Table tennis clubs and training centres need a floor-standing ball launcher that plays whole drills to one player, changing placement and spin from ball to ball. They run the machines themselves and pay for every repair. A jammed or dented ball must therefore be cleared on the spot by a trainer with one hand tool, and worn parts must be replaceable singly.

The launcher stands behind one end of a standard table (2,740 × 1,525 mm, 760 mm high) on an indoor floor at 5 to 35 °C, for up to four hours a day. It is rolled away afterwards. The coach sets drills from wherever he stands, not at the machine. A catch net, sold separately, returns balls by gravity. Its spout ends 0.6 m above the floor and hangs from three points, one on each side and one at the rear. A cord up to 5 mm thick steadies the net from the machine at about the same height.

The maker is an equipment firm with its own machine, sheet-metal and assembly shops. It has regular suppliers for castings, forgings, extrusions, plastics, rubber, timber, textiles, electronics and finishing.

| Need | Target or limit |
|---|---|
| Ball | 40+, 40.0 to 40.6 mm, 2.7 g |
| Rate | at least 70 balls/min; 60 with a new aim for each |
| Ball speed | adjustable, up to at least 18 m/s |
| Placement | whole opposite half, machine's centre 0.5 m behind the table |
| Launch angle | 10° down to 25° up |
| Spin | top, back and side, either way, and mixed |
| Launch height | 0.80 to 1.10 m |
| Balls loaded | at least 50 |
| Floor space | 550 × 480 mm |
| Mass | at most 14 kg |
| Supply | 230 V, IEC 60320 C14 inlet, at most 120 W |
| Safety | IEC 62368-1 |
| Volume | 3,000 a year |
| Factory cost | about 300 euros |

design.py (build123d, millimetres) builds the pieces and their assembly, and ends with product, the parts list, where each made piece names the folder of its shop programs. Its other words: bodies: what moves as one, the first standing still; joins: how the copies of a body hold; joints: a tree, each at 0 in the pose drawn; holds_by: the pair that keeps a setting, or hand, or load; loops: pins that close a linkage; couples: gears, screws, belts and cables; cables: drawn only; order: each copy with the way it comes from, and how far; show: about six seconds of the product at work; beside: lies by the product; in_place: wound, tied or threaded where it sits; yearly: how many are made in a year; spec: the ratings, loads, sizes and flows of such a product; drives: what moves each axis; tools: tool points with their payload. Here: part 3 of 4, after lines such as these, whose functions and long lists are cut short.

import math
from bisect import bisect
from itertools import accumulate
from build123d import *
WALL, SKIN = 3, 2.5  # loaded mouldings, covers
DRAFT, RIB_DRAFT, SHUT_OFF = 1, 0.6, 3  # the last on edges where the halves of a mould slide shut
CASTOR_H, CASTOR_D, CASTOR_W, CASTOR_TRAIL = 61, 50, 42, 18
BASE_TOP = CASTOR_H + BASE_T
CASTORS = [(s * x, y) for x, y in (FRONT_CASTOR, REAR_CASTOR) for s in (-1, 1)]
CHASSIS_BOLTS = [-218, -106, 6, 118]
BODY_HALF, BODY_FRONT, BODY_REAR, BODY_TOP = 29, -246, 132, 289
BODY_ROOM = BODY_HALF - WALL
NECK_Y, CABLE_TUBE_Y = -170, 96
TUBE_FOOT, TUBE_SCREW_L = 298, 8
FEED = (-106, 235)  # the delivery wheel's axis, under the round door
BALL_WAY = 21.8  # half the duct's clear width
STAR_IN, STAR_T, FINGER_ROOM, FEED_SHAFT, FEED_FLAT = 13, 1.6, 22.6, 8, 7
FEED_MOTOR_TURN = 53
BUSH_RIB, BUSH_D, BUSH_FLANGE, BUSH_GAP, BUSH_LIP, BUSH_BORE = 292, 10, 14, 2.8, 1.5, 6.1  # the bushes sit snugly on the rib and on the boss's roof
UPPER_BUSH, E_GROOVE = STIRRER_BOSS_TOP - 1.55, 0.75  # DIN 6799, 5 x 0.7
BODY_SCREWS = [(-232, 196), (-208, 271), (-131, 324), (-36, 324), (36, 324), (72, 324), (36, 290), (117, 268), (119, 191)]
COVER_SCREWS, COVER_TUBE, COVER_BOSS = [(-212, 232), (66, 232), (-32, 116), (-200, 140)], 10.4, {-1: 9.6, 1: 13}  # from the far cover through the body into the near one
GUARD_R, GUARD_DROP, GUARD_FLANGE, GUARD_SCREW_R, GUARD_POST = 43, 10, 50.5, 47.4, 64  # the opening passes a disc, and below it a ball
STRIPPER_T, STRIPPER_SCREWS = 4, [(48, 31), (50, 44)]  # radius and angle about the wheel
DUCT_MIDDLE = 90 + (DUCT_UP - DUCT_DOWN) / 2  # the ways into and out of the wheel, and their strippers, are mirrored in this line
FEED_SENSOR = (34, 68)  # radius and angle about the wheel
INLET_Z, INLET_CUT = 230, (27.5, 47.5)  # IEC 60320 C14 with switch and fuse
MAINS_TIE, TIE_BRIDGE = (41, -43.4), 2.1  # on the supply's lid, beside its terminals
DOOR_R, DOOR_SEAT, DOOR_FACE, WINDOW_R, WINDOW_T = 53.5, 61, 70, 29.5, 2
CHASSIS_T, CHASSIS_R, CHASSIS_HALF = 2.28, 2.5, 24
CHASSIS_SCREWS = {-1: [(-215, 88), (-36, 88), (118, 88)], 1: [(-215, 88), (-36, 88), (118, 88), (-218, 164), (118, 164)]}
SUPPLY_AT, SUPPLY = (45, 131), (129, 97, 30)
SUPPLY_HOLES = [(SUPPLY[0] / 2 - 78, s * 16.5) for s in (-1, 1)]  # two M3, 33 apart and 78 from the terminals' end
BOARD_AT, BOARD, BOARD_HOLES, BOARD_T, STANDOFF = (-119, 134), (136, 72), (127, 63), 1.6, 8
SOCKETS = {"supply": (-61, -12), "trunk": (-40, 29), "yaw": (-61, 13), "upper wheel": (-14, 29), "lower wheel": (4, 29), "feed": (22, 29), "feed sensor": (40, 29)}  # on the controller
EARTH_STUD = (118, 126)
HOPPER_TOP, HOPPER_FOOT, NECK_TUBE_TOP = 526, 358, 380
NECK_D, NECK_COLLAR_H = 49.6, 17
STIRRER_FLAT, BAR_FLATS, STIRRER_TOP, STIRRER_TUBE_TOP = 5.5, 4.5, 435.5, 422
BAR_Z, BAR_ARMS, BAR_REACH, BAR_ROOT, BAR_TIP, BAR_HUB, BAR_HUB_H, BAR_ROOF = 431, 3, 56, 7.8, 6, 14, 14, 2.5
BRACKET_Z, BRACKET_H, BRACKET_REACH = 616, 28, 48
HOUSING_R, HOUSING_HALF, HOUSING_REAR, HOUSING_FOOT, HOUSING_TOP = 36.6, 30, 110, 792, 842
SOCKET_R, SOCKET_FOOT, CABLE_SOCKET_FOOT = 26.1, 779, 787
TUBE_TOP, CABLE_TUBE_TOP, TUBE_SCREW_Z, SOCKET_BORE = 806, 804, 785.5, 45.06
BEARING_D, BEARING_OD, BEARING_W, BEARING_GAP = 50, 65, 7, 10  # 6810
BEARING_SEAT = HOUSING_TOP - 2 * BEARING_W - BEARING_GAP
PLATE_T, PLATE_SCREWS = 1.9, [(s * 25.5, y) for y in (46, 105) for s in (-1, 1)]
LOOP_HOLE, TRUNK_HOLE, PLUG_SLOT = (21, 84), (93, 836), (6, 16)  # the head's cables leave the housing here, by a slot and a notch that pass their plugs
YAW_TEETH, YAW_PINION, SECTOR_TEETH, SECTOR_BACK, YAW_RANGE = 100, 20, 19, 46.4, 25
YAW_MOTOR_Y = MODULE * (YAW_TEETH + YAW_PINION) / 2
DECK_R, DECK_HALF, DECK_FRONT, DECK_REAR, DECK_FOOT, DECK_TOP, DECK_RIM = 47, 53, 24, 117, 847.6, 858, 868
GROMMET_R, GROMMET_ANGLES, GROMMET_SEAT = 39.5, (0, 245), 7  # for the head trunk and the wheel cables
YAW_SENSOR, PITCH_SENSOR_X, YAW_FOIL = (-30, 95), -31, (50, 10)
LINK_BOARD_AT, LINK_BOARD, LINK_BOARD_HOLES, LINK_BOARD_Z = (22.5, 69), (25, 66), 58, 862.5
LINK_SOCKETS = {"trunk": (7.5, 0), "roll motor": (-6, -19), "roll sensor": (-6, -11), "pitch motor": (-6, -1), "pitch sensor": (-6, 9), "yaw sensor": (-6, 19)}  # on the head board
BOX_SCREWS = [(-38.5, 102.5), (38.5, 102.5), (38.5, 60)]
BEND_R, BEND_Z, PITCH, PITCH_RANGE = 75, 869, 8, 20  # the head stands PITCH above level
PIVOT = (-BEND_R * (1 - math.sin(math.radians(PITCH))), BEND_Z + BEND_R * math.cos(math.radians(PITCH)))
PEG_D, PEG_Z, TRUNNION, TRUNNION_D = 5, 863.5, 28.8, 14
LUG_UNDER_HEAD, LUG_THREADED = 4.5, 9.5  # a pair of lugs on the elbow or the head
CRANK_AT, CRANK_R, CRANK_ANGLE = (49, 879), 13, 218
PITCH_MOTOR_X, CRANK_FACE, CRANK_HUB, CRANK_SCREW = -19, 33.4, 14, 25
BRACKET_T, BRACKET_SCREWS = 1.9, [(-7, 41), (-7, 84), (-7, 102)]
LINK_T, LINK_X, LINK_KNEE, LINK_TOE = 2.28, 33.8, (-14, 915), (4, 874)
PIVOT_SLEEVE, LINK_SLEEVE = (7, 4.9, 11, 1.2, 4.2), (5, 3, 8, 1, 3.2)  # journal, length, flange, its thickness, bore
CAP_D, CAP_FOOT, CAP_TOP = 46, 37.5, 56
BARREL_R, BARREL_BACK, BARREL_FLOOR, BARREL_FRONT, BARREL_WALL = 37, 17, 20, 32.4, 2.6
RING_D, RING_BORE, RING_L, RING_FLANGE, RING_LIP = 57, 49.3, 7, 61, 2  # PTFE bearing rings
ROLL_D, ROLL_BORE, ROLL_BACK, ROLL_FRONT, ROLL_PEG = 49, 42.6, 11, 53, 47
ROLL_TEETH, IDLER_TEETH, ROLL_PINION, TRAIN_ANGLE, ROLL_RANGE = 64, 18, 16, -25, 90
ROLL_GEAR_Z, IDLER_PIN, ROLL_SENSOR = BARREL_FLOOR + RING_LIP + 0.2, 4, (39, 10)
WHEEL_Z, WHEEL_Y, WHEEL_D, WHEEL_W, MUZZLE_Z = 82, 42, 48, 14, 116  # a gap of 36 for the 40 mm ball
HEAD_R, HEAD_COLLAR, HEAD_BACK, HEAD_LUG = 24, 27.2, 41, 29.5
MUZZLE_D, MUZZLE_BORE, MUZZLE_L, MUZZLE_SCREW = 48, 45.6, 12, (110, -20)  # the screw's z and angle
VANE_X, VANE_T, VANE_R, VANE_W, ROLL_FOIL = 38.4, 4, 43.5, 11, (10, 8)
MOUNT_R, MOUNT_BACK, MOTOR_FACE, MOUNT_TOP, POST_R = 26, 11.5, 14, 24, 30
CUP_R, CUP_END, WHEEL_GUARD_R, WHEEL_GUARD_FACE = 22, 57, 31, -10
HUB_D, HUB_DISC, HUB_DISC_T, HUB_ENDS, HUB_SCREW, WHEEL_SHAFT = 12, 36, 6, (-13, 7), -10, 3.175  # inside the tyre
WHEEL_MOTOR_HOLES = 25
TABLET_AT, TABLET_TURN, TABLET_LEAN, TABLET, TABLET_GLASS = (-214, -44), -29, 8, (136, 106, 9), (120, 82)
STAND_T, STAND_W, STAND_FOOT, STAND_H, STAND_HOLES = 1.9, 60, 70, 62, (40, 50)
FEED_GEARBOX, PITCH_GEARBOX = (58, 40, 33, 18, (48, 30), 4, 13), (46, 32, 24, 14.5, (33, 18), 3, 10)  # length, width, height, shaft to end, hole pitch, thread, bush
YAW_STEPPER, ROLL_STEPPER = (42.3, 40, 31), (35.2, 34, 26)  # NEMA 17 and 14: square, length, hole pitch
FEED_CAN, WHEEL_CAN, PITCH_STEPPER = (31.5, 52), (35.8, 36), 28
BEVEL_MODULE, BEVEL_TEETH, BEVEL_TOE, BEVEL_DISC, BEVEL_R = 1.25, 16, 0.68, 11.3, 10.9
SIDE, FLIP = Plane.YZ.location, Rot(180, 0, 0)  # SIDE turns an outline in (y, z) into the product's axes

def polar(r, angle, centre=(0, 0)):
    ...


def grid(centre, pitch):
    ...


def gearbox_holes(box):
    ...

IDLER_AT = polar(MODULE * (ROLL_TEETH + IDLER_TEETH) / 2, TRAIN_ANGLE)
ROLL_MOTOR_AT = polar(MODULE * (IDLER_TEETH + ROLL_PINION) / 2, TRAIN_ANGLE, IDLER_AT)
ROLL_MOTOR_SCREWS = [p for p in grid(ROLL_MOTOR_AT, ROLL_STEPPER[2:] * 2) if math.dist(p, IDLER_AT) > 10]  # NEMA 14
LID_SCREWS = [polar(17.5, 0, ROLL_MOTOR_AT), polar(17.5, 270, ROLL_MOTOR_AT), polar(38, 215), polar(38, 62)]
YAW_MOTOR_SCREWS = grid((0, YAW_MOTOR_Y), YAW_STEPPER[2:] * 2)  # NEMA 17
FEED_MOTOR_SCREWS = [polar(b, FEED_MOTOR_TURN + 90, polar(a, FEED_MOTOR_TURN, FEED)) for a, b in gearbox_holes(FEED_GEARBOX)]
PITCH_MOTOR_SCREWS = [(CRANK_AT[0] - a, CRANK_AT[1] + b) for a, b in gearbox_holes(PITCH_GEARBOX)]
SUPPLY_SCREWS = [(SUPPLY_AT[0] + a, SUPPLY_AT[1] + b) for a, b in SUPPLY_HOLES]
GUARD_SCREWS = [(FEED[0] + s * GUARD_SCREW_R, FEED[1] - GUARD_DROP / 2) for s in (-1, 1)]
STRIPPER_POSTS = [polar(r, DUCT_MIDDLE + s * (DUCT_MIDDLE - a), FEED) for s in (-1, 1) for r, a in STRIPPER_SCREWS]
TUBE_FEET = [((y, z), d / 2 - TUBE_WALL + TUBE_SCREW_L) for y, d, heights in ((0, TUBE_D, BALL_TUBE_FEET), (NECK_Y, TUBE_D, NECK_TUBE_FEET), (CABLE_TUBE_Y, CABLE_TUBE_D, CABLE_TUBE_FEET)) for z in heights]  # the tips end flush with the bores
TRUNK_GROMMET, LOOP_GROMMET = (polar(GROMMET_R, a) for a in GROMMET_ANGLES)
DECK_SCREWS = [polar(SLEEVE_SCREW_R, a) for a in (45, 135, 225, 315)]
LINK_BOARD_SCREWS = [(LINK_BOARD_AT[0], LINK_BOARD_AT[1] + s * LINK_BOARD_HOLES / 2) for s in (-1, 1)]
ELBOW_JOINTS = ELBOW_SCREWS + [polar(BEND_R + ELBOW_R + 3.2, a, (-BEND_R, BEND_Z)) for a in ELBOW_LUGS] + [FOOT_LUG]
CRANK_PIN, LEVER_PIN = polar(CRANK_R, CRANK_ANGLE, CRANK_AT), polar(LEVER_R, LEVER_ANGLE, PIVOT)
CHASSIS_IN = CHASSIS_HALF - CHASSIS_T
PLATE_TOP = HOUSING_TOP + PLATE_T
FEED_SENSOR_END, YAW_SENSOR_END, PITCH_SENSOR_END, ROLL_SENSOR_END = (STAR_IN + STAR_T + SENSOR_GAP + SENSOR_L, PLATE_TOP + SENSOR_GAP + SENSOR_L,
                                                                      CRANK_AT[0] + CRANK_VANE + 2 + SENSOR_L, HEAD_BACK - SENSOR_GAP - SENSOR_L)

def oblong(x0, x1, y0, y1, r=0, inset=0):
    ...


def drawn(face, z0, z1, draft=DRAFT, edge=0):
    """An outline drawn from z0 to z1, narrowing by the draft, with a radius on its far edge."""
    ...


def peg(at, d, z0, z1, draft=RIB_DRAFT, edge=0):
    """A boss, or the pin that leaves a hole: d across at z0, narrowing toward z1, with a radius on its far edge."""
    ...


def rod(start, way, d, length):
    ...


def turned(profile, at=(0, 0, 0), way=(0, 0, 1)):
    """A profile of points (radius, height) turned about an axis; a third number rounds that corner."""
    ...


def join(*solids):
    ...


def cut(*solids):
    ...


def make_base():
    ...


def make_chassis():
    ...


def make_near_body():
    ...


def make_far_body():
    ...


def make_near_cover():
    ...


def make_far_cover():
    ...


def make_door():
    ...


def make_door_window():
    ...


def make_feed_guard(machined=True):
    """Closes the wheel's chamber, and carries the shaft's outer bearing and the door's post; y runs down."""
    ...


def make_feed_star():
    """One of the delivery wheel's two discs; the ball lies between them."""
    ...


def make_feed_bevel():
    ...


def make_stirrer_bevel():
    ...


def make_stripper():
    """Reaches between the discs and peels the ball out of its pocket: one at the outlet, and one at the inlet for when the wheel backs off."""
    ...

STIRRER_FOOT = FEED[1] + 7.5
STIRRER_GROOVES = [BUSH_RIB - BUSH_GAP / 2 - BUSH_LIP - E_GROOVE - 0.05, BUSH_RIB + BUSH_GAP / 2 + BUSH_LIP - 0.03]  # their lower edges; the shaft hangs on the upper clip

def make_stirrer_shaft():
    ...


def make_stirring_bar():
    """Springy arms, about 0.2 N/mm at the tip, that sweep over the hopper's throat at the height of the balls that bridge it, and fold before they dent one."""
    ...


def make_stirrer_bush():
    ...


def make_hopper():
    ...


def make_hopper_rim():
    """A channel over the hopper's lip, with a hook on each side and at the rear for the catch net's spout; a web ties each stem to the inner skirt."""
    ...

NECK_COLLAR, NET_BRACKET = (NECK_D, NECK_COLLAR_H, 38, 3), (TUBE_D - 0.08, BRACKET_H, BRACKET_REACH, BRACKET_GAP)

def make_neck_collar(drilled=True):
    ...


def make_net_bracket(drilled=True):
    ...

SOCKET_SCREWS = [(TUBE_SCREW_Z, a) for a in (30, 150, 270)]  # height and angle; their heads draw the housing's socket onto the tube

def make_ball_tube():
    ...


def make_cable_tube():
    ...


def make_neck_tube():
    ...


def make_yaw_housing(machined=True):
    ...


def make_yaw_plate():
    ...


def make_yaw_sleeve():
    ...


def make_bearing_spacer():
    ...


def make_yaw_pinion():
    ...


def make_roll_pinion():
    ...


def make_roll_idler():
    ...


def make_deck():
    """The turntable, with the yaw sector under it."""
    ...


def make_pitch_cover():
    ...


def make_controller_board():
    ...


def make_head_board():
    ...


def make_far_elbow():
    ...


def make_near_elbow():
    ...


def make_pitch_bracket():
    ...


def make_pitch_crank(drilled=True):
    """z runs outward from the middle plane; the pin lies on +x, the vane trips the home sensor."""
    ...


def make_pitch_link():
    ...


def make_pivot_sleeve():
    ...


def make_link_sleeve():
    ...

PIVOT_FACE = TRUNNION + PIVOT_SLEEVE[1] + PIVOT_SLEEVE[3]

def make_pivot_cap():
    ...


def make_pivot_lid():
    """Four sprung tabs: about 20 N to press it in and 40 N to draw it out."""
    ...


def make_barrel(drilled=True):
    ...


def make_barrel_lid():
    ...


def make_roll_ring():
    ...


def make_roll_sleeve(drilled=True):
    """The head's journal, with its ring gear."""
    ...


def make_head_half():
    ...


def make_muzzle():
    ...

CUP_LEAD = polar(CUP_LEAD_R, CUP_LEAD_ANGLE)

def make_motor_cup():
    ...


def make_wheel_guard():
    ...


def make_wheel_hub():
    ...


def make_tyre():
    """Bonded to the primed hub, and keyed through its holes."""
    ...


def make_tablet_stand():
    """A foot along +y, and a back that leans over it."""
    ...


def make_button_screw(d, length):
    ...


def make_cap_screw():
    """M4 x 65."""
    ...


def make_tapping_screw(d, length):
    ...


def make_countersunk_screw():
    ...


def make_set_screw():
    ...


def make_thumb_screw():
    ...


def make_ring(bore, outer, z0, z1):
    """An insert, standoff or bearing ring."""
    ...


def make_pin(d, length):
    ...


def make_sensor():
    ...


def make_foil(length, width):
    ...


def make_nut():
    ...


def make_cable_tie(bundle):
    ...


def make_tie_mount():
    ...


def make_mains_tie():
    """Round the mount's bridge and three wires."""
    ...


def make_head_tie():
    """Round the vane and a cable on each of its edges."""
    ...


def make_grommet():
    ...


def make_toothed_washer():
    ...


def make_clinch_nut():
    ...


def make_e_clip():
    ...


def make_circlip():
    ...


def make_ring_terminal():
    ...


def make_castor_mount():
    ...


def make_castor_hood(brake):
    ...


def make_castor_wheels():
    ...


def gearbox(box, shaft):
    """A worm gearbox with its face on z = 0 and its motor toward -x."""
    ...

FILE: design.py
def make_feed_motor():
    tail, middle = FEED_GEARBOX[3] - FEED_GEARBOX[0], -FEED_GEARBOX[2] / 2
    with BuildPart() as motor:
        add(gearbox(FEED_GEARBOX, FEED_SHAFT))
        join(rod((tail, 0, middle), (-1, 0, 0), *FEED_CAN), rod((tail, 0, middle), (-1, 0, 0), 10, FEED_CAN[1] + 3))
    return motor.part


def make_pitch_motor():
    tail, half = PITCH_GEARBOX[3] - PITCH_GEARBOX[0], PITCH_STEPPER / 2
    with BuildPart() as motor:
        add(gearbox(PITCH_GEARBOX, 6))
        join(drawn(oblong(tail - PITCH_STEPPER, tail, -half, half, 1), -0.5, -0.5 - PITCH_STEPPER, 0))
    return motor.part


def make_stepper(square, length, pitch):
    with BuildPart() as motor:
        Box(square, square, length, align=(Align.CENTER, Align.CENTER, Align.MAX))
        chamfer(motor.edges().filter_by(Axis.Z), 3.5)
        join(peg((0, 0), 22, 0, 2, 0))
        cut(peg((0, 0), 5.1, 3, 4 - length, 0), *[peg(p, 3, 0, -4.5, 0) for p in grid((0, 0), (pitch, pitch))])
    return motor.part


def make_wheel_motor():
    r, back = WHEEL_CAN[0] / 2, -WHEEL_CAN[1]
    with BuildPart() as motor:
        join(turned([(0, back - 3), (4.5, back - 3), (4.5, back), (r, back), (r, 0, 0.9), (6.5, 0), (6.5, 3.5), (0, 3.5)]))
        cut(peg((0, 0), WHEEL_SHAFT + 0.06, 4, back, 0), *[peg((s * WHEEL_MOTOR_HOLES / 2, 0), 3, 0, -4.5, 0) for s in (-1, 1)])
    return motor.part


def make_motor_shaft(d, across, inside, shoulder, length):
    """Round inside its motor, with a flat toward +x from the shoulder on."""
    with BuildPart() as shaft:
        join(turned([(0, -inside), (d / 2, -inside), (d / 2, length - 0.3), (d / 2 - 0.3, length), (0, length)]))
        cut(drawn(oblong(across - d / 2, d, -d, d), shoulder, length + 1, 0))
    return shaft.part


TERMINALS = [(SUPPLY[0] / 2 - 8.5, 9.5 * k - 40.75, 19.5) for k in range(7)]  # L, N, earth, two minus, two plus


def make_supply():
    (length, width, high), step = SUPPLY, SUPPLY[0] / 2 - 17
    with BuildPart() as supply:
        join(drawn(oblong(-length / 2, step, -width / 2, width / 2), 0, high, 0), drawn(oblong(step, length / 2, -width / 2, width / 2), 0, 1.5, 0), drawn(oblong(step, step + 15, -46.25, 21.75), 0, 17, 0))
        join(*[drawn(oblong(step, step + 15, 9.5 * k - 46.25, 9.5 * k - 44.75), 0, 25, 0) for k in range(8)], *[peg((x, y), 6.6, 17, z, 0) for x, y, z in TERMINALS])
        with Locations((-8.5, 0, high)), GridLocations(10, 10, 10, 8):
            Box(6, 6, 2, mode=Mode.SUBTRACT)
        cut(*[peg(p, 3, 0, 3.5, 0) for p in SUPPLY_HOLES])
    return supply.part


def make_terminal_cover():
    step = SUPPLY[0] / 2 - 17
    with BuildPart() as cover:
        join(drawn(oblong(step, step + 17, -47.25, 22.75), 17, 26.2, 0))
        cut(drawn(oblong(step, step + 17, -46.25, 21.75), 17, 25, 0))
    return cover.part


INLET_TABS, ROCKER_Y = {"live": (4, 17.5), "neutral": (-4, 17.5), "earth": (0, -11.5)}, 14


def make_inlet():
    w, h = INLET_CUT[0] / 2 - 0.2, INLET_CUT[1] / 2 - 0.2
    with BuildPart() as inlet:
        join(drawn(oblong(-15.5, 15.5, -25.75, 25.75, 2), 0, 3, 0), drawn(oblong(-w, w, -h, h, 2.3), 0, -24, 0))
        cut(drawn(Face(Wire.make_polygon([(-12.3, -21.8), (12.3, -21.8), (12.3, -10.2), (7.3, -5.2), (-7.3, -5.2), (-12.3, -10.2)])), 3, -13.5, 0))  # IEC 60320 C14
        join(*[drawn(oblong(x - 1, x + 1, y - 2, y + 2), -14, 1.5, 0) for x, y in ((-7, -15.5), (7, -15.5), (0, -11.5))])
        join(*[drawn(oblong(x - 0.4, x + 0.4, y - 2.4, y + 2.4), -24, -32, 0) for x, y in INLET_TABS.values()])
        cut(drawn(oblong(-9.6, 9.6, ROCKER_Y - 6.5, ROCKER_Y + 6.5), 3, -6, 0), drawn(oblong(-12, 12, -3.7, 4.3), 3, 2.4, 0))
        with BuildSketch(Plane.XZ):
            Polygon((w - 0.3, -WALL - 0.3), (w + 1, -WALL - 0.3), (w - 0.3, -WALL - 7), align=None)
            mirror(about=Plane.YZ)
        extrude(amount=4, both=True)
    return inlet.part


def make_rocker():
    with BuildPart() as rocker:
        with BuildSketch(Plane.XZ):
            Polygon((-8.2, -3), (8.2, -3), (8.8, 3.2), (0, 1.8), (-8.8, 3.2), align=None)
        extrude(amount=6.4, both=True)
    return rocker.part


def tablet_glass():
    return oblong(-TABLET_GLASS[0] / 2, TABLET_GLASS[0] / 2, TABLET[1] - 7 - TABLET_GLASS[1], TABLET[1] - 7)


def make_tablet():
    w, h, t = TABLET
    with BuildPart() as tablet:
        join(drawn(oblong(-w / 2, w / 2, 0, h, 4), 0, t, 0, 1.5))
        cut(drawn(tablet_glass(), t, t - 1, 0), *[peg((s * STAND_HOLES[0] / 2, STAND_HOLES[1]), 3, 0, 5, 0) for s in (-1, 1)])
    return tablet.part


def make_tablet_screen():
    with BuildPart() as screen:
        join(drawn(tablet_glass(), TABLET[2], TABLET[2] - 1, 0))
    return screen.part


# ---------------------------------------------------------------- places
X, Y, Z, BACK_X, BACK_Y, DOWN = (1, 0, 0), (0, 1, 0), (0, 0, 1), (-1, 0, 0), (0, -1, 0), (0, 0, -1)


def on(at, way, x=None):
    return Plane(at, x_dir=x, z_dir=way).location


def across(x, points, side=None):
    """Places at (y, z) on the plane x, facing out to that side."""
    return [on((x, *p), (side or math.copysign(1, x), 0, 0), Y) for p in points]


def level(z, points, way=Z):
    return [on((*p[:2], z), way, X) for p in points]


def spot(place, *point):
    return [round(v, 2) for v in (place * Pos(*point)).position]


def heading(place, *way):
    return [round(v, 4) for v in (place * Pos(*way)).position - place.position]


FAR_FEED, NEAR_FEED = across(0, [FEED], 1)[0], across(0, [FEED], -1)[0]
STRIPPERS = [place * Pos(0, 0, -STRIPPER_T / 2) for place in (FAR_FEED, on((0, *FEED), BACK_X, (0, *polar(1, 2 * DUCT_MIDDLE))))]
FEED_MOTOR = on((BODY_HALF, *FEED), BACK_X, (0, *polar(1, FEED_MOTOR_TURN)))
STIRRER = Pos(0, FEED[0], 0) * Rot(0, 0, 180 / BEVEL_TEETH)
CASTOR_PLACES = [Pos(x, y, CASTOR_H) * Rot(0, 0, -90) for x, y in CASTORS]
SUPPLY_PLACE, BOARD_PLACE = on((CHASSIS_IN, *SUPPLY_AT), BACK_X, Y), on((CHASSIS_HALF - STANDOFF, *BOARD_AT), BACK_X, BACK_Y)
EARTH, TIE_MOUNT = on((CHASSIS_IN, *EARTH_STUD), BACK_X, Z), SUPPLY_PLACE * Pos(*MAINS_TIE, SUPPLY[2])
INLET = on((0, BODY_REAR, INLET_Z), Y, BACK_X)
COLLAR, BRACKET = Pos(0, NECK_Y, HOPPER_FOOT + NECK_COLLAR_H / 2), Pos(0, 0, BRACKET_Z)
YAW_MOTOR, PITCH_MOTOR = Pos(0, YAW_MOTOR_Y, HOUSING_TOP), on((PITCH_MOTOR_X, *CRANK_AT), BACK_X, BACK_Y)
YAW_MESH, CRANK = Rot(0, 0, 180 / YAW_PINION), on((0, *CRANK_AT), BACK_X, (0, *polar(1, CRANK_ANGLE)))
LINK_BOARD_PLACE = Pos(*LINK_BOARD_AT, LINK_BOARD_Z)
HEAD = Pos(0, *PIVOT) * Rot(90 - PITCH, 0, 0)
ROLL_MOTOR = HEAD * Pos(*ROLL_MOTOR_AT, BARREL_BACK)
HALVES = [HEAD * Rot(0, 0, turn) * Pos(0, 0, WHEEL_Z) * Rot(0, 90, 0) for turn in (0, 180)]
WHEELS = [half * Pos(0, WHEEL_Y, 0) for half in HALVES]
STAND = Pos(*TABLET_AT, 0) * Rot(0, 0, TABLET_TURN)
SCREEN = STAND * Rot(90 - TABLET_LEAN, 0, 0)
SENSORS = [on((FEED_SENSOR_END, *polar(*FEED_SENSOR, FEED)), BACK_X), on((*YAW_SENSOR, YAW_SENSOR_END), DOWN), on((PITCH_SENSOR_X, PITCH_SENSOR_END, CRANK_AT[1]), BACK_Y), HEAD * Pos(*polar(*ROLL_SENSOR), ROLL_SENSOR_END)]  # feed, yaw, pitch, roll
WHEEL_FLAT, SET_SCREW, TIE_Y = 2.8, 4, 2.45 - VANE_R
LOOP_ALONG = (*polar(1, GROMMET_ANGLES[1] + 90), 0)
HOUSING_GROMMETS = [on((*LOOP_HOLE, HOUSING_FOOT), Z, BACK_X), on((HOUSING_HALF - 0.11, *TRUNK_HOLE), BACK_X, DOWN)]


def radial(r, z, angle):
    """A place on a tube that stands on z, facing outward."""
    return on((*polar(r, angle), z), (*polar(1, angle), 0), Z)


def clamp_ear(side, place, bore, height, reach, gap):
    return place * on((side * (gap / 2 + 4.2), -(reach + bore / 2 + 3) / 2, 0), (side, 0, 0), Z)


if __name__ == "__main__":
    m3x3, m3x5, m3x6, m3x8, m4x8, m4x10, m4x16, m6x10 = (make_button_screw(*size) for size in ((3, 3), (3, 5), (3, 6), (3, 8), (4, 8), (4, 10), (4, 16), (6, 10)))
    t29x9, t29x13, t29x25, t35x13 = (make_tapping_screw(*size) for size in ((2.9, 9.5), (2.9, 13), (2.9, 25), (3.5, 13)))
    mount, hood, braked_hood, castor_wheels = make_castor_mount(), make_castor_hood(False), make_castor_hood(True), make_castor_wheels()
    clinch_nut, standoff, nut, e_clip, set_screw, sensor = make_clinch_nut(), make_ring(3, 4.2, 0, STANDOFF), make_nut(), make_e_clip(), make_set_screw(), make_sensor()
    outer_ring, inner_ring = make_ring(55.4, BEARING_OD, 0, BEARING_W), make_ring(BEARING_D, 55.2, 0, BEARING_W)
    m4_insert, m3_insert, sunk, cap_screw = make_ring(4, 5, -5, 0), make_ring(3, 4, -4, 0), make_countersunk_screw(), make_cap_screw()
    lead_tie, bundle_tie, grommet, stripper = make_cable_tie(2.4), make_cable_tie(5), make_grommet(), make_stripper()
    star, bush, pivot_sleeve, link_sleeve, roll_ring = make_feed_star(), make_stirrer_bush(), make_pivot_sleeve(), make_link_sleeve(), make_roll_ring()
    head_half, cup, wheel_guard, hub, tyre = make_head_half(), make_motor_cup(), make_wheel_guard(), make_wheel_hub(), make_tyre()
    wheel_motor, wheel_shaft = make_wheel_motor(), make_motor_shaft(WHEEL_SHAFT, WHEEL_FLAT, 35, 16, 26)
    bearings = [Pos(0, 0, z) for z in (BEARING_SEAT, HOUSING_TOP - BEARING_W)]
    assembly = Compound(children=[
        Pos(0, 0, CASTOR_H) * make_base(),  # Base-1
        *[place * mount for place in CASTOR_PLACES[:2]],  # Front castor mount
        *[place * hood for place in CASTOR_PLACES[:2]],  # Front castor hood
        *[place * castor_wheels for place in CASTOR_PLACES[:2]],  # Front castor wheels
        *[place * mount for place in CASTOR_PLACES[2:]],  # Rear castor mount
        *[place * braked_hood for place in CASTOR_PLACES[2:]],  # Rear castor hood
        *[place * castor_wheels for place in CASTOR_PLACES[2:]],  # Rear castor wheels
        Pos(0, 0, BASE_TOP) * make_chassis(),  # Chassis-1
        *[place * m6x10 for place in level(BASE_TOP + CHASSIS_T, [(0, y) for y in CHASSIS_BOLTS])],  # Chassis bolt
        *[place * clinch_nut for place in across(-CHASSIS_IN, CHASSIS_SCREWS[-1], 1)],  # Near clinch nut
        *[place * clinch_nut for place in across(CHASSIS_IN, CHASSIS_SCREWS[1], -1)],  # Far clinch nut
        *[place * standoff for place in across(CHASSIS_HALF, grid(BOARD_AT, BOARD_HOLES), -1)],  # Standoff
        EARTH * Pos(0, 0, -CHASSIS_T) * make_pin(4, 10),  # Earth stud-1
        *[EARTH * Pos(0, 0, z) * nut for z in (0, 4.45)],  # Earth nut
        EARTH * Pos(0, 0, 3.95) * make_toothed_washer(),  # Earth washer-1
        EARTH * Pos(0, 0, 3.2) * make_ring_terminal(),  # Earth terminal-1
        SUPPLY_PLACE * make_supply(),  # Power supply-1
        SUPPLY_PLACE * make_terminal_cover(),  # Terminal cover-1
        TIE_MOUNT * make_tie_mount(),  # Tie mount-1
        TIE_MOUNT * on((0, 0, TIE_BRIDGE), X, Y) * make_mains_tie(),  # Mains tie-1
        *[place * m3x5 for place in across(CHASSIS_HALF, SUPPLY_SCREWS)],  # Supply screw
        BOARD_PLACE * make_controller_board(),  # Controller board-1
        *[BOARD_PLACE * place * m3x6 for place in level(BOARD_T, grid((0, 0), BOARD_HOLES))],  # Board screw
        SIDE * make_far_body(),  # Far body-1
        SIDE * make_near_body(),  # Near body-1
        *[place * m4x10 for place in across(-BODY_HALF, CHASSIS_SCREWS[-1])],  # Near body screw
        *[place * m4x10 for place in across(BODY_HALF, CHASSIS_SCREWS[1])],  # Far body screw
        *[place * t35x13 for place in across(WALL, BODY_SCREWS)],  # Body joint screw
        INLET * make_inlet(),  # Mains inlet-1
        INLET * Pos(0, ROCKER_Y, 2) * Rot(0, -9, 0) * make_rocker(),  # Mains rocker-1
        FEED_MOTOR * make_feed_motor(),  # Feed motor-1
        NEAR_FEED * Pos(0, 0, -BODY_HALF) * make_motor_shaft(FEED_SHAFT, FEED_FLAT, 30, BODY_HALF - BALL_WAY, BODY_HALF + BALL_WAY + 5),  # Feed motor shaft-1
        *[place * m4x8 for place in across(BODY_ROOM, FEED_MOTOR_SCREWS, -1)],  # Feed motor screw
        SENSORS[0] * sensor,  # Feed sensor-1
        *[place * star for place in (FAR_FEED, NEAR_FEED)],  # Feed star
        FAR_FEED * make_feed_bevel(),  # Feed bevel gear-1
        *[place * stripper for place in STRIPPERS],  # Ball stripper
        *[place * t29x13 for place in across(-STRIPPER_T / 2, STRIPPER_POSTS)],  # Stripper screw

        STIRRER * Pos(0, 0, FEED[1]) * make_stirrer_bevel(),  # Stirrer bevel gear-1
        STIRRER * Pos(0, 0, STIRRER_FOOT) * make_stirrer_shaft(),  # Stirrer shaft-1
        *[STIRRER * Pos(0, 0, z) * bush for z in (BUSH_RIB, UPPER_BUSH)],  # Stirrer bush
        *[STIRRER * Pos(0, 0, z + E_GROOVE - 0.7) * e_clip for z in STIRRER_GROOVES],  # Stirrer clip
        STIRRER * Pos(0, 0, BAR_Z) * make_stirring_bar(),  # Stirring bar-1
        STIRRER * Pos(0, 0, STIRRER_TOP + BAR_ROOF) * make_ring(3.2, 7, 0, 0.5),  # Bar washer-1
        STIRRER * Pos(0, 0, STIRRER_TOP + BAR_ROOF + 0.5) * m3x8,  # Bar screw-1
        NEAR_FEED * make_feed_guard(),  # Feed guard-1
        NEAR_FEED * Pos(0, 0, BALL_WAY) * make_ring(10.8, 16, 0, 5),  # Feed bearing outer ring-1
        NEAR_FEED * Pos(0, 0, BALL_WAY) * make_ring(FEED_SHAFT, 10.6, 0, 5),  # Feed bearing inner ring-1
        NEAR_FEED * Pos(0, 0, GUARD_POST) * make_ring(5, 6, -6, 0),  # Door insert-1
        *[place * m3_insert for place in across(-BODY_HALF, GUARD_SCREWS)],  # Guard insert
        *[place * m3x6 for place in across(-BODY_HALF - SKIN, GUARD_SCREWS)],  # Guard screw
        SIDE * make_near_cover(),  # Near cover-1
        *[place * m4_insert for place in across(-BODY_HALF, COVER_SCREWS, 1)],  # Cover insert
        SIDE * make_far_cover(),  # Far cover-1
        *[place * cap_screw for place in across(BODY_HALF + SKIN, COVER_SCREWS)],  # Far cover screw
        NEAR_FEED * make_door(),  # Door-1
        NEAR_FEED * Pos(0, 0, GUARD_POST) * make_door_window(),  # Door window-1
        NEAR_FEED * Pos(0, 0, GUARD_POST + WINDOW_T) * make_thumb_screw(),  # Door thumb screw-1
        Pos(0, 0, TUBE_FOOT) * make_ball_tube(),  # Ball tube-1
        Pos(0, CABLE_TUBE_Y, TUBE_FOOT) * make_cable_tube(),  # Cable tube-1
        Pos(0, NECK_Y, TUBE_FOOT) * make_neck_tube(),  # Neck tube-1
        *[across(seat, [p])[0] * m3x8 for p, seat in TUBE_FEET],  # Tube foot screw
        Pos(0, NECK_Y, 0) * make_hopper(),  # Hopper-1
        Pos(0, NECK_Y, 0) * make_hopper_rim(),  # Hopper rim-1
        COLLAR * make_neck_collar(),  # Neck collar-1
        clamp_ear(1, COLLAR, *NECK_COLLAR) * m4x16,  # Collar screw-1
        clamp_ear(-1, COLLAR, *NECK_COLLAR) * nut,  # Collar nut-1
        BRACKET * make_net_bracket(),  # Net bracket-1
        clamp_ear(-1, BRACKET, *NET_BRACKET) * m4x16,  # Net bracket screw-1
        clamp_ear(1, BRACKET, *NET_BRACKET) * nut,  # Net bracket nut-1
        Pos(0, 0, 0) * make_yaw_housing(),  # Yaw housing-1
        *[radial(SOCKET_R - 0.07, *screw) * m3x5 for screw in SOCKET_SCREWS],  # Ball tube screw
        *[place * grommet for place in HOUSING_GROMMETS],  # Housing grommet
        HOUSING_GROMMETS[0] * Pos(0, 0, WALL + 1.5) * bundle_tie,  # Bundle tie-1
        HOUSING_GROMMETS[1] * Pos(0, 0, WALL + 1.5) * bundle_tie,  # Bundle tie-2
        *[place * outer_ring for place in bearings],  # Yaw bearing outer ring
        *[place * inner_ring for place in bearings],  # Yaw bearing inner ring
        Pos(0, 0, BEARING_SEAT + BEARING_W) * make_bearing_spacer(),  # Bearing spacer-1
        Pos(0, 0, BEARING_SEAT - 2) * make_circlip(),  # Yaw circlip-1
        Pos(0, 0, 0) * make_yaw_sleeve(),  # Yaw sleeve-1
        Pos(0, 0, HOUSING_TOP) * make_yaw_plate(),  # Yaw plate-1
        Pos(YAW_SENSOR[0] + YAW_FOIL[0] / 2, YAW_SENSOR[1] + 2, PLATE_TOP) * make_foil(*YAW_FOIL),  # Yaw reflector-1
        *[place * t29x13 for place in level(PLATE_TOP, PLATE_SCREWS)],  # Yaw plate screw
        YAW_MOTOR * make_stepper(*YAW_STEPPER),  # Yaw motor-1
        YAW_MOTOR * YAW_MESH * make_motor_shaft(5, 4.5, 35, 4, 12),  # Yaw motor shaft-1
        *[place * m3x6 for place in level(PLATE_TOP, YAW_MOTOR_SCREWS)],  # Yaw motor screw
        YAW_MOTOR * YAW_MESH * Pos(0, 0, 4) * make_yaw_pinion(),  # Yaw pinion-1
        Pos(0, 0, 0) * make_deck(),  # Deck-1
        *[place * sunk for place in level(DECK_TOP, DECK_SCREWS)],  # Deck screw
        Pos(*TRUNK_GROMMET, DECK_TOP - WALL) * grommet,  # Trunk grommet-1
        Pos(*LOOP_GROMMET, DECK_TOP - WALL) * grommet,  # Loop grommet-1
        on((*LOOP_GROMMET, DECK_TOP + 1.5), Z, LOOP_ALONG) * bundle_tie,  # Loop tie-1
        SENSORS[1] * sensor,  # Yaw sensor-1
        SENSORS[2] * sensor,  # Pitch sensor-1
        LINK_BOARD_PLACE * make_head_board(),  # Head board-1
        *[place * t29x9 for place in level(LINK_BOARD_Z + BOARD_T, LINK_BOARD_SCREWS)],  # Head board screw
        Pos(0, 0, 0) * make_pitch_bracket(),  # Pitch bracket-1
        *[place * t29x9 for place in level(DECK_TOP + BRACKET_T, BRACKET_SCREWS)],  # Pitch bracket screw
        PITCH_MOTOR * make_pitch_motor(),  # Pitch motor-1
        CRANK * Pos(0, 0, -PITCH_MOTOR_X) * make_motor_shaft(6, 5.5, 21, 3, 14),  # Pitch motor shaft-1
        *[place * m3x6 for place in across(PITCH_MOTOR_X - BRACKET_T, PITCH_MOTOR_SCREWS)],  # Pitch motor screw
        CRANK * make_pitch_crank(),  # Pitch crank-1
        CRANK * on((-3 - SET_SCREW, 0, CRANK_SCREW), BACK_X) * set_screw,  # Crank set screw-1
        SIDE * Pos(0, 0, -LINK_X - LINK_T) * make_pitch_link(),  # Pitch link-1
        across(-CRANK_FACE, [LEVER_PIN])[0] * m3_insert,  # Link insert-1
        *[place * link_sleeve for place in across(-CRANK_FACE, [CRANK_PIN, LEVER_PIN])],  # Link sleeve
        *[place * m3x8 for place in across(-CRANK_FACE - LINK_SLEEVE[1] - LINK_SLEEVE[3], [CRANK_PIN, LEVER_PIN])],  # Link screw
        Pos(0, 0, 0) * make_pitch_cover(),  # Pitch cover-1
        *[place * t29x13 for place in level(DECK_TOP - WALL, BOX_SCREWS, DOWN)],  # Pitch cover screw
        SIDE * make_far_elbow(),  # Far elbow-1
        SIDE * make_near_elbow(),  # Near elbow-1
        *[place * t29x13 for place in across(LUG_UNDER_HEAD, ELBOW_JOINTS)],  # Elbow screw
        *[across(s * TRUNNION, [PIVOT])[0] * m4_insert for s in (-1, 1)],  # Pivot insert
        *[across(s * TRUNNION, [PIVOT])[0] * pivot_sleeve for s in (-1, 1)],  # Pivot sleeve
        across(0, [PIVOT], -1)[0] * make_pivot_cap(),  # Pivot cap-1
        across(-CAP_FOOT - 3, [PIVOT])[0] * m4x16,  # Near pivot screw-1
        across(PIVOT_FACE, [PIVOT])[0] * m4x10,  # Far pivot screw-1
        across(-CAP_TOP, [PIVOT])[0] * Rot(0, 0, 90) * make_pivot_lid(),  # Pivot lid-1
        HEAD * make_barrel(),  # Barrel-1
        HEAD * make_barrel_lid(),  # Barrel lid-1
        *[HEAD * place * t29x13 for place in level(BARREL_FRONT + BARREL_WALL, LID_SCREWS)],  # Barrel lid screw
        *[HEAD * place * roll_ring for place in (Pos(0, 0, BARREL_FLOOR - RING_L), Pos(0, 0, BARREL_FRONT + RING_L) * FLIP)],  # Roll bearing ring
        SENSORS[3] * sensor,  # Roll sensor-1
        ROLL_MOTOR * make_stepper(*ROLL_STEPPER),  # Roll motor-1
        ROLL_MOTOR * Rot(0, 0, TRAIN_ANGLE) * make_motor_shaft(5, 4.5, 29, ROLL_GEAR_Z - BARREL_BACK, 14),  # Roll motor shaft-1
        *[HEAD * place * m3x6 for place in level(BARREL_FLOOR, ROLL_MOTOR_SCREWS)],  # Roll motor screw
        HEAD * Pos(*ROLL_MOTOR_AT, ROLL_GEAR_Z) * Rot(0, 0, TRAIN_ANGLE) * make_roll_pinion(),  # Roll pinion-1
        HEAD * Pos(*IDLER_AT, BARREL_BACK) * make_pin(IDLER_PIN, 16),  # Idler pin-1
        HEAD * Pos(*IDLER_AT, ROLL_GEAR_Z) * Rot(0, 0, TRAIN_ANGLE + 180 / IDLER_TEETH) * make_roll_idler(),  # Roll idler-1
        HEAD * make_roll_sleeve(),  # Roll sleeve-1
        *[place * head_half for place in HALVES],  # Head half
        *[place * Pos(WHEEL_Z - ROLL_PEG, HEAD_LUG, LUG_UNDER_HEAD) * t29x13 for place in HALVES],  # Head screw
        HEAD * Pos(0, 0, MUZZLE_Z - MUZZLE_L) * make_muzzle(),  # Muzzle-1
        HEAD * radial(MUZZLE_D / 2, *MUZZLE_SCREW) * m3x3,  # Muzzle screw-1
        HALVES[0] * on((VANE_X, TIE_Y, VANE_W / 2), Y, X) * make_head_tie(),  # Head tie-1
        HALVES[1] * Pos(VANE_X + VANE_T / 2, -ROLL_SENSOR[0], 0) * Rot(0, -RIB_DRAFT, 0) * on((0, 0, VANE_W / 2), X, Z) * make_foil(*ROLL_FOIL),  # Roll reflector-1
        *[place * Pos(0, 0, MOTOR_FACE) * FLIP * wheel_motor for place in WHEELS],  # Wheel motor
        *[place * Pos(0, 0, MOTOR_FACE) * FLIP * wheel_shaft for place in WHEELS],  # Wheel motor shaft
        *[place * Pos(s * WHEEL_MOTOR_HOLES / 2, 0, MOUNT_BACK) * FLIP * m3x6 for place in WHEELS for s in (-1, 1)],  # Wheel motor screw
        *[place * hub for place in WHEELS],  # Wheel hub
        WHEELS[0] * tyre,  # Upper tyre-1
        WHEELS[1] * tyre,  # Lower tyre-1
        *[place * on((WHEEL_FLAT - WHEEL_SHAFT / 2 + SET_SCREW, 0, HUB_SCREW), X) * set_screw for place in WHEELS],  # Wheel set screw
        *[place * cup for place in WHEELS],  # Motor cup
        *[place * on((*CUP_LEAD, CUP_END - 2), DOWN, Y) * lead_tie for place in WHEELS],  # Lead tie
        *[place * wheel_guard for place in WHEELS],  # Wheel guard
        *[place * Pos(s * POST_R, 0, MOUNT_TOP + SKIN) * t29x25 for place in WHEELS for s in (-1, 1)],  # Cup screw
        SCREEN * make_tablet(),  # Touchscreen case-1
        SCREEN * make_tablet_screen(),  # Touchscreen glass-1
        STAND * make_tablet_stand(),  # Touchscreen stand-1
        *[SCREEN * Pos(s * STAND_HOLES[0] / 2, STAND_HOLES[1], -STAND_T) * FLIP * m3x5 for s in (-1, 1)],  # Stand screw
    ])


# ---------------------------------------------------------------- product
def each(name, count):
    return [f"{name}-{k + 1}" for k in range(count)]


def one(*names):
    return [name + "-1" for name in names]


def made(names, material, finish):
    return {name: {"folder": name.lower().replace(" ", "_"), "material": material, "finish": finish} for name in names}


def standard(size, *names, **more):
    return {name: {"bought": size, **more} for name in names}


def unit(size, *parts):
    """A bought unit's pieces: name, material, finish, grams and threads."""
    return {name: {"bought": size, "material": material, "finish": finish, "grams": grams, **({"threads": threads} if threads else {})} for name, material, finish, grams, *threads in parts}


def tapped(points, d, depth):
    return [{"male": False, "d": d, "pitch": {3: 0.5, 4: 0.7}[d], "from": [*p, 0], "to": [*p, depth]} for p in points]


def castor(end, size):
    stem = {"male": True, "d": 8, "pitch": 1.25, "from": [0, 0, 0], "to": [0, 0, 10]}
    return unit(size, (end + " castor mount", "zinc steel", "zinc steel", 16, stem), (end + " castor hood", "pa6", "black plastic", 29), (end + " castor wheels", "pa6", "black plastic", 35))


def put(copies, way=Z, travel=40):
    return {"put": [copies] if isinstance(copies, str) else copies, "from": list(way), "travel": travel}


def group(name, first, *steps):
    return {"group": name, "steps": [{"put": [first] if isinstance(first, str) else first}, *steps]}


def hinge(name, parent, body, at, axis, reach=None, **more):
    return {"name": name, "type": "hinge", "on": parent, "moves": body, "at": list(at), "axis": list(axis), **({"range": [-reach, reach]} if reach else {}), **more}


def via(body, at, way):
    return [body, [round(v, 2) for v in at], list(way)]


def plug(body, place, point, way):
    """A cable's end on a part that stands at place."""
    return [body, spot(place, *point), heading(place, *way)]


def socket(name):
    return plug("frame", BOARD_PLACE, (*SOCKETS[name], BOARD_T), Z)


def link_socket(name, way=Z):
    return plug("turret", LINK_BOARD_PLACE, (*LINK_SOCKETS[name], BOARD_T), way)


def cable(d, *through, finish="black rubber"):
    return {"d": d, "finish": finish, "through": list(through)}


def up_the_column(name, lane, x, y):
    """From its socket along the underside of the duct, over the wall round the mains inlet, and up the cable tube."""
    return [socket(name), via("frame", (lane, -48, 172), (0, 1, 0.5)), via("frame", (lane, 10, 218), (0, 0.8, 1)), via("frame", (lane / 2 + 2, 62, 271), (0.1, 1, 0.3)),
            via("frame", (x, CABLE_TUBE_Y + y, TUBE_FOOT - 5), Z), via("frame", (x, CABLE_TUBE_Y + y, CABLE_TUBE_TOP + 2), Z)]


def wheel_cable(k):
    """One of the pair. It is tied at the housing, the deck and the head, and slides nowhere: the loop under the housing takes up yaw, and a second one of 200, before the deck, takes up pitch and roll, which need 160."""
    shift = 1.25 - 2.5 * k
    x, y = polar(shift, GROMMET_ANGLES[1] + 90, LOOP_GROMMET)
    edge = VANE_W / 2 + (VANE_W / 2 + 1.2) * (1 - 2 * k)
    way = [*up_the_column(("upper wheel", "lower wheel")[k], -6 + 3 * k, 3.5, 1 + shift), via("frame", (LOOP_HOLE[0], LOOP_HOLE[1] + shift, HOUSING_FOOT + 12), DOWN),
           via("frame", (LOOP_HOLE[0], LOOP_HOLE[1] + shift, HOUSING_FOOT - 3), DOWN), via("frame", (-14, 68 + shift, 745), (-0.55, -0.45, -1)), via("frame", (-28 + shift, 14, 704), (-0.1, -1, 0)),
           via("frame", (-25 + shift, -22, 742), (0.25, -0.5, 1)), via("turret", (x - 1, y, 790), (0.1, -0.15, 1)), via("turret", (x, y, DECK_FOOT - 4), Z), via("turret", (x, y, DECK_TOP + 6), Z),
           via("turret", (x - 13, y - 5, 877), (-1, -0.4, 0)), via("turret", (x - 33, y - 13, 850), (-0.2, -0.2, -1)), via("turret", (x - 33, y - 31, 828), (0.2, -1, 0)), via("barrel", (x - 18, y - 54, 868), (0.45, -0.3, 1)),
           plug("head", HEAD, (edge, -VANE_R - 2, WHEEL_Z - VANE_X), Y), plug("head", HEAD, (edge, TIE_Y + 3, WHEEL_Z - VANE_X), Y)]
    if k:
        way += [plug("head", HEAD, (-12, -29, 43), (-1, 0.1, 0)), plug("head", HEAD, (-60, -30, 50), (-1, 0, 0.7))]
    else:
        way += [plug("head", HEAD, (31, -10, 46), (0.6, 1, 0.1)), plug("head", HEAD, (62, 28, 54), (1, 0.4, 0.7))]
    return cable(2.4, *way, plug("head", WHEELS[k], (*CUP_LEAD, CUP_END + 1), DOWN), plug("head", WHEELS[k], (*CUP_LEAD, MOTOR_FACE + WHEEL_CAN[1]), DOWN))


def terminal(k):
    """Under the cover from the open end of the block, to the screw."""
    x, y, z = TERMINALS[k]
    return [plug("frame", SUPPLY_PLACE, (x + 9, y, z - 1.2), BACK_X), plug("frame", SUPPLY_PLACE, (x + 3.3, y, z - 1.2), BACK_X)]


def from_inlet(name, k):
    """From its tab to the tie, which keeps it in place if it comes off its screw."""
    lane = (0, 2, -2)[k]
    return [plug("frame", INLET, (*INLET_TABS[name], -32), DOWN), via("frame", (-12, 76 - lane, 198), DOWN), plug("frame", TIE_MOUNT, (0, lane, TIE_BRIDGE + 2), X)]


def mains_wire(name, k, colour):
    return cable(2, *from_inlet(name, k), via("frame", (-7, 122, spot(SUPPLY_PLACE, *TERMINALS[k])[2] - 1), X), *terminal(k), finish=colour)


def supply_wire(k, colour):
    shift = 2 * k - 9
    return cable(2, plug("frame", BOARD_PLACE, (SOCKETS["supply"][0], SOCKETS["supply"][1] - 2 * shift, BOARD_T), Z), via("frame", (-13, -36, 128 - 2 * shift), Y), via("frame", (-13, 108, 128 - 3 * shift), Y),
                 via("frame", (-5, 121, 129 - 4 * shift), X), *terminal(k), finish=colour)


BRONZE, BLACK, BRIGHT = "#8a7d78 paint", "black plastic", "aluminium"
FORWARD, AFT = heading(HEAD, *Z), heading(HEAD, *DOWN)
CASTOR_NAMES = [(end, k) for end in ("Front", "Rear") for k in (1, 2)]
TYRES = one("Upper tyre", "Lower tyre")
SPIN = {"feed": 90, "upper wheel": -900, "lower wheel": -700}


def head_half_steps(k):
    """A head half with its motor, wheel, guard and cup."""
    out, back, n = heading(WHEELS[k], *Z), heading(WHEELS[k], *DOWN), k + 1
    return [group(f"wheel {n}", f"Wheel hub-{n}", put(TYRES[k], out, 20)),
            group(f"head half {n}", f"Head half-{n}", *[put("Roll reflector-1", AFT, 10)] * k, put([f"Wheel motor-{n}", f"Wheel motor shaft-{n}"], out, 60), put(each("Wheel motor screw", 4)[2 * k:2 * n], back, 20), put(f"@wheel {n}", back),
                  put(f"Wheel set screw-{n}", heading(WHEELS[k], *X), 50), put(f"Wheel guard-{n}", back), put(f"Motor cup-{n}", out), {"put": [f"Lead tie-{n}"], "in_place": "tied"}, put(each("Cup screw", 4)[2 * k:2 * n], out, 60))]


product = {
    "name": "Table tennis ball launcher",
    "yearly": 3000,
    "pieces": {
        **made(["Base"], "mild steel S235", "black paint"),
        **made(["Chassis", "Pitch bracket", "Pitch link"], "mild steel S235", "zinc steel"),
        **made(["Yaw plate", "Touchscreen stand"], "mild steel S235", "black paint"),
        **made(["Far body", "Near body"], "ABS V0", BLACK),  # they enclose the mains parts
        **made(["Hopper rim", "Far elbow", "Near elbow", "Pivot lid", "Head half", "Motor cup"], "ABS", BLACK),
        **made(["Near cover", "Far cover"], "ABS V0", BRONZE),
        **made(["Door", "Hopper", "Pitch cover"], "ABS", BRONZE),
        **made(["Yaw housing", "Deck", "Barrel", "Barrel lid", "Neck collar"], "PA6-GF30", BLACK),
        **made(["Net bracket"], "PA6-GF30", "light grey plastic"),
        **made(["Pitch crank"], "zinc", "zinc"),
        **made(["Feed star", "Feed bevel gear", "Stirrer bevel gear", "Ball stripper", "Yaw pinion", "Roll pinion", "Roll idler"], "acetal (POM)", "white plastic"),
        **made(["Roll sleeve", "Stirrer bush"], "acetal (POM)", BLACK),
        **made(["Roll bearing ring"], "PTFE", "white plastic"),
        **made(["Feed guard", "Wheel guard"], "PC", "clear"),
        **made(["Door window"], "acrylic", "#3c3c48 plastic"),
        **made(["Ball tube", "Cable tube", "Neck tube", "Yaw sleeve", "Bearing spacer", "Pivot cap", "Muzzle", "Wheel hub"], "aluminium 6061-T6", BRIGHT),
        **made(["Stirrer shaft"], "stainless steel 303", "stainless steel"),
        **made(["Stirring bar"], "TPU", "black rubber"),  # 95 Shore A
        **made(["Pivot sleeve", "Link sleeve"], "brass C360", "brass"),
        **made(["Controller board", "Head board"], "FR4", "green plastic"),
        "Upper tyre": {"folder": "tyre", "material": "silicone", "finish": "#f07828 rubber"},  # both 40 Shore A
        "Lower tyre": {"folder": "tyre", "material": "silicone", "finish": "#d02030 rubber"},
        **castor("Front", "twin-wheel castor 50 x 42, M8 x 10, 30 kg"),
        **castor("Rear", "twin-wheel castor 50 x 42, M8 x 10, brake, 30 kg"),
        **unit("enclosed power supply 24 V 108 W, 4.5 A, 129 x 97 x 30, with terminal cover", ("Power supply", "aluminium", "aluminium", 340, *tapped(SUPPLY_HOLES, 3, 3.5)), ("Terminal cover", "pc", "clear", 2)),
        **unit("IEC appliance inlet with switch and fuse, C14, 10 A, wired, snap-in, 3 mm", ("Mains inlet", "pa6", BLACK, 27), ("Mains rocker", "pc", "red plastic", 1.5)),
        **unit("insulated earth lug M4 for 1.5 mm2", ("Earth terminal", "copper, tinned", "tin", 0.64)),
        **unit("worm gear motor 24 V 30 rpm, 1.8 N m, 58 x 40, long shaft 8 mm", ("Feed motor", "zinc alloy", "zinc alloy", 390, *tapped(gearbox_holes(FEED_GEARBOX), 4, -6)), ("Feed motor shaft", "steel", "steel", 31)),
        **unit("NEMA stepper motor 17, 42 x 40, short D shaft 5, 0.42 N m, 1.2 A", ("Yaw motor", "laminated steel", "black paint", 273, *tapped(grid((0, 0), YAW_STEPPER[2:] * 2), 3, -4.5)), ("Yaw motor shaft", "steel", "steel", 7)),
        **unit("NEMA 11 stepper motor with worm gearbox 30:1, 46 x 32, D shaft 6, 0.6 N m, 0.7 A", ("Pitch motor", "zinc alloy", "zinc alloy", 205, *tapped(gearbox_holes(PITCH_GEARBOX), 3, -6)), ("Pitch motor shaft", "steel", "steel", 8)),
        **unit("NEMA stepper motor 14, 35 x 34, short D shaft 5, 0.18 N m, 0.8 A", ("Roll motor", "laminated steel", "black paint", 164, *tapped(grid((0, 0), ROLL_STEPPER[2:] * 2), 3, -4.5)), ("Roll motor shaft", "steel", "steel", 6)),
        **unit("brushed DC motor 36 x 36 with ball bearings, 24 V 20 W, 9000 rpm, 0.025 N m, D shaft 3.175",
               ("Wheel motor", "steel", "zinc steel", 126, *tapped([(s * WHEEL_MOTOR_HOLES / 2, 0) for s in (-1, 1)], 3, -4.5)), ("Wheel motor shaft", "steel", "steel", 4)),
        **unit("reflective optical sensor 5 x 20 with collar, 5 V, open collector", *[(name + " sensor", "stainless steel", "stainless steel", 3) for name in ("Feed", "Yaw", "Pitch", "Roll")]),
        **unit("thin section bearing 50 x 65 x 7, radial, 6.1 kN", ("Yaw bearing outer ring", "bearing steel", "ground steel", 30.5), ("Yaw bearing inner ring", "bearing steel", "ground steel", 20.7)),
        **unit("shaft circlip DIN 471 50 x 2, groove 47 x 2.15", ("Yaw circlip", "spring steel", "blackened spring steel", 9.8)),
        **unit("knurled thumb screw M5 x 10, low, head 20 x 4", ("Door thumb screw", "stainless steel 303", "stainless steel", 10.8, {"male": True, "d": 5, "pitch": 0.8, "from": [0, 0, 0], "to": [0, 0, -10]})),
        **unit("wireless touch panel 5.7 inch with its own cell", ("Touchscreen case", "abs", BLACK, 190, *tapped([(s * STAND_HOLES[0] / 2, STAND_HOLES[1]) for s in (-1, 1)], 3, 5)), ("Touchscreen glass", "glass", "#2f9fdc paint", 25)),
        **unit("cable tie 2.5 x 100", ("Bundle tie", "pa6", BLACK, 0.15), ("Mains tie", "pa6", BLACK, 0.15), ("Loop tie", "pa6", BLACK, 0.15), ("Head tie", "pa6", BLACK, 0.2), ("Lead tie", "pa6", BLACK, 0.1)),
        **unit("self-adhesive cable tie mount 10 x 10", ("Tie mount", "pa6", "white plastic", 0.18)),
        **unit("slit cable grommet 5 x 7 for a 3 mm wall, gripping", ("Trunk grommet", "rubber", "black rubber", 0.2), ("Loop grommet", "rubber", "black rubber", 0.2), ("Housing grommet", "rubber", "black rubber", 0.2)),
        **unit("self-adhesive white reflector foil 50 x 10", ("Yaw reflector", "pet", "white plastic", 0.14)),
        **unit("self-adhesive white reflector foil 10 x 8", ("Roll reflector", "pet", "white plastic", 0.02)),
        **standard("BEARING 688", "Feed bearing outer ring", "Feed bearing inner ring"),
        **standard("CLINCH M4", "Near clinch nut", "Far clinch nut"),
        **standard("STANDOFF M3x8", "Standoff"),
        **standard("STUD M4x10", "Earth stud"),
        **standard("ISO4032 M4", "Earth nut", "Net bracket nut"),
        **standard("ISO4032 M4", "Collar nut", finish="blackened steel"),
        **unit("toothed lock washer DIN 6798 A 4.3 x 8", ("Earth washer", "spring steel", "zinc steel", 0.13)),
        **standard("INSERT M3x4", "Link insert", "Guard insert"),
        **standard("INSERT M4x5", "Pivot insert", "Cover insert"),
        **standard("INSERT M5x6", "Door insert"),
        **standard("DIN6799 5", "Stirrer clip"),
        **standard("ISO2338 4x16", "Idler pin"),
        **standard("ISO7089 M3", "Bar washer"),
        **standard("ISO4026 M3x4", "Crank set screw", "Wheel set screw"),
        **standard("ISO7380 M3x3", "Muzzle screw", finish="blackened steel"),
        **standard("ISO7380 M3x5", "Supply screw", "Ball tube screw", "Stand screw", finish="blackened steel"),
        **standard("ISO7380 M3x6", "Board screw", "Guard screw", "Yaw motor screw", "Pitch motor screw", "Roll motor screw", "Wheel motor screw", finish="blackened steel"),
        **standard("ISO7380 M3x8", "Link screw", "Bar screw"),
        **standard("ISO7380 M3x8", "Tube foot screw", finish="blackened steel"),
        **standard("ISO10642 M3x8", "Deck screw"),
        **standard("ISO7380 M4x8", "Feed motor screw"),
        **standard("ISO7380 M4x10", "Near body screw", "Far body screw", "Far pivot screw"),
        **standard("ISO7380 M4x16", "Near pivot screw", "Collar screw", finish="blackened steel"),
        **standard("ISO7380 M4x16", "Net bracket screw"),
        **standard("ISO4762 M4x65", "Far cover screw", finish="blackened steel"),
        **standard("ISO7380 M6x10", "Chassis bolt"),
        **standard("TAPPING 2.9x9.5", "Head board screw", "Pitch bracket screw", finish="blackened steel"),
        **standard("TAPPING 2.9x13", "Stripper screw", "Yaw plate screw", "Pitch cover screw", "Elbow screw", "Barrel lid screw", "Head screw", finish="blackened steel"),
        **standard("TAPPING 2.9x25", "Cup screw", finish="blackened steel"),
        **standard("TAPPING 3.5x13", "Body joint screw", finish="blackened steel"),
    },
    "bodies": {
        "frame": one("Base"),
        **{f"{end.lower()} castor {k}": [f"{end} castor hood-{k}"] for end, k in CASTOR_NAMES},
        **{f"{end.lower()} castor wheels {k}": [f"{end} castor wheels-{k}"] for end, k in CASTOR_NAMES},
        "rocker": one("Mains rocker"),
        "delivery wheel": one("Feed motor shaft", "Feed bevel gear", "Feed bearing inner ring") + each("Feed star", 2),
        "stirrer": one("Stirrer shaft", "Stirrer bevel gear", "Stirring bar", "Bar washer", "Bar screw") + each("Stirrer clip", 2),
        "yaw rotor": one("Yaw motor shaft", "Yaw pinion"),
        "turret": one("Yaw sleeve", "Yaw circlip", "Deck", "Trunk grommet", "Loop grommet", "Loop tie", "Yaw sensor", "Pitch sensor", "Head board", "Pitch bracket", "Pitch motor", "Pitch cover", "Far elbow", "Near elbow", "Pivot cap", "Pivot lid", "Near pivot screw", "Far pivot screw")
        + each("Yaw bearing inner ring", 2) + each("Deck screw", 4) + each("Head board screw", 2) + each("Pitch bracket screw", 3) + each("Pitch motor screw", 4) + each("Pitch cover screw", 3)
        + each("Elbow screw", len(ELBOW_JOINTS)) + each("Pivot insert", 2) + each("Pivot sleeve", 2),
        "crank": one("Pitch motor shaft", "Pitch crank", "Crank set screw", "Link sleeve", "Link screw"),
        "link": one("Pitch link"),
        "barrel": one("Barrel", "Barrel lid", "Roll sensor", "Roll motor", "Idler pin", "Link insert") + ["Link sleeve-2", "Link screw-2"] + each("Barrel lid screw", 4) + each("Roll bearing ring", 2) + each("Roll motor screw", 3),
        "roll rotor": one("Roll motor shaft", "Roll pinion"),
        "idler": one("Roll idler"),
        "head": one("Roll sleeve", "Muzzle", "Muzzle screw", "Head tie", "Roll reflector") + [copy for name in ("Head half", "Head screw", "Wheel motor", "Motor cup", "Lead tie", "Wheel guard") for copy in each(name, 2)] + each("Wheel motor screw", 4) + each("Cup screw", 4),
        "upper wheel": one("Wheel motor shaft", "Wheel hub", "Wheel set screw", "Upper tyre"),
        "lower wheel": ["Wheel motor shaft-2", "Wheel hub-2", "Wheel set screw-2", "Lower tyre-1"],
    },
    # Castor stems, chassis bolts, set screws and the screws of motors, link, pivots, deck, tubes, muzzle and stirring bar have a dry locking patch, which isn't listed
    # The M3 screws in the tubes and the muzzle work in shear, and are tightened to 0.2 N m, half of what their thin walls bear.
    # Each sensor is pushed home to its collar, and held by a bead of hot-melt, which peels off for a change.
    "joins": [
        *[[copy, "Chassis-1", "press"] for copy in each("Near clinch nut", 3) + each("Far clinch nut", 5) + each("Standoff", 4) + one("Earth stud")],
        *[["Mains inlet-1", half, "snap"] for half in one("Far body", "Near body")],
        [*one("Feed sensor", "Far body"), "glue"], [*one("Yaw sensor", "Deck"), "glue"], [*one("Pitch sensor", "Deck"), "glue"], [*one("Roll sensor", "Barrel"), "glue"],
        [*one("Feed bevel gear", "Feed motor shaft"), "press"], [*one("Stirrer bevel gear", "Stirrer shaft"), "press"], *[[copy, "Stirrer shaft-1", "snap"] for copy in each("Stirrer clip", 2)],
        [*one("Feed bearing outer ring", "Feed guard"), "press"], [*one("Door insert", "Feed guard"), "press"], [*one("Door window", "Door"), "glue"], [*one("Touchscreen glass", "Touchscreen case"), "glue"],
        [*one("Hopper rim", "Hopper"), "glue"], [*one("Neck collar", "Hopper"), "clamp"], [*one("Hopper", "Neck tube"), "clamp"], [*one("Net bracket", "Ball tube"), "clamp"],
        *[[copy, "Yaw housing-1", "press"] for copy in each("Yaw bearing outer ring", 2)], *[[copy, "Yaw sleeve-1", "press"] for copy in each("Yaw bearing inner ring", 2)],
        [*one("Yaw circlip", "Yaw sleeve"), "snap"], [*one("Trunk grommet", "Deck"), "snap"], [*one("Loop grommet", "Deck"), "snap"], *[[copy, "Yaw housing-1", "snap"] for copy in each("Housing grommet", 2)],
        [*one("Yaw pinion", "Yaw motor shaft"), "press"], [*one("Roll pinion", "Roll motor shaft"), "press"],
        [*one("Pivot insert", "Near elbow"), "press"], ["Pivot insert-2", "Far elbow-1", "press"], [*one("Pivot lid", "Pivot cap"), "snap"],
        *[[copy, "Near body-1", "press"] for copy in each("Guard insert", 2)], *[[copy, "Near cover-1", "press"] for copy in each("Cover insert", 4)],
        [*one("Link insert", "Barrel"), "press"], [*one("Idler pin", "Barrel"), "press"],
        [*one("Roll bearing ring", "Barrel"), "press"], ["Roll bearing ring-2", "Barrel lid-1", "press"],
        [*one("Yaw reflector", "Yaw plate"), "glue"], ["Roll reflector-1", "Head half-2", "glue"], [*one("Head tie", "Head half"), "tie"], [*one("Tie mount", "Power supply"), "glue"], [*one("Mains tie", "Tie mount"), "tie"],
        *[[copy, hub, "overmould"] for copy, hub in zip(TYRES, each("Wheel hub", 2))],
    ],
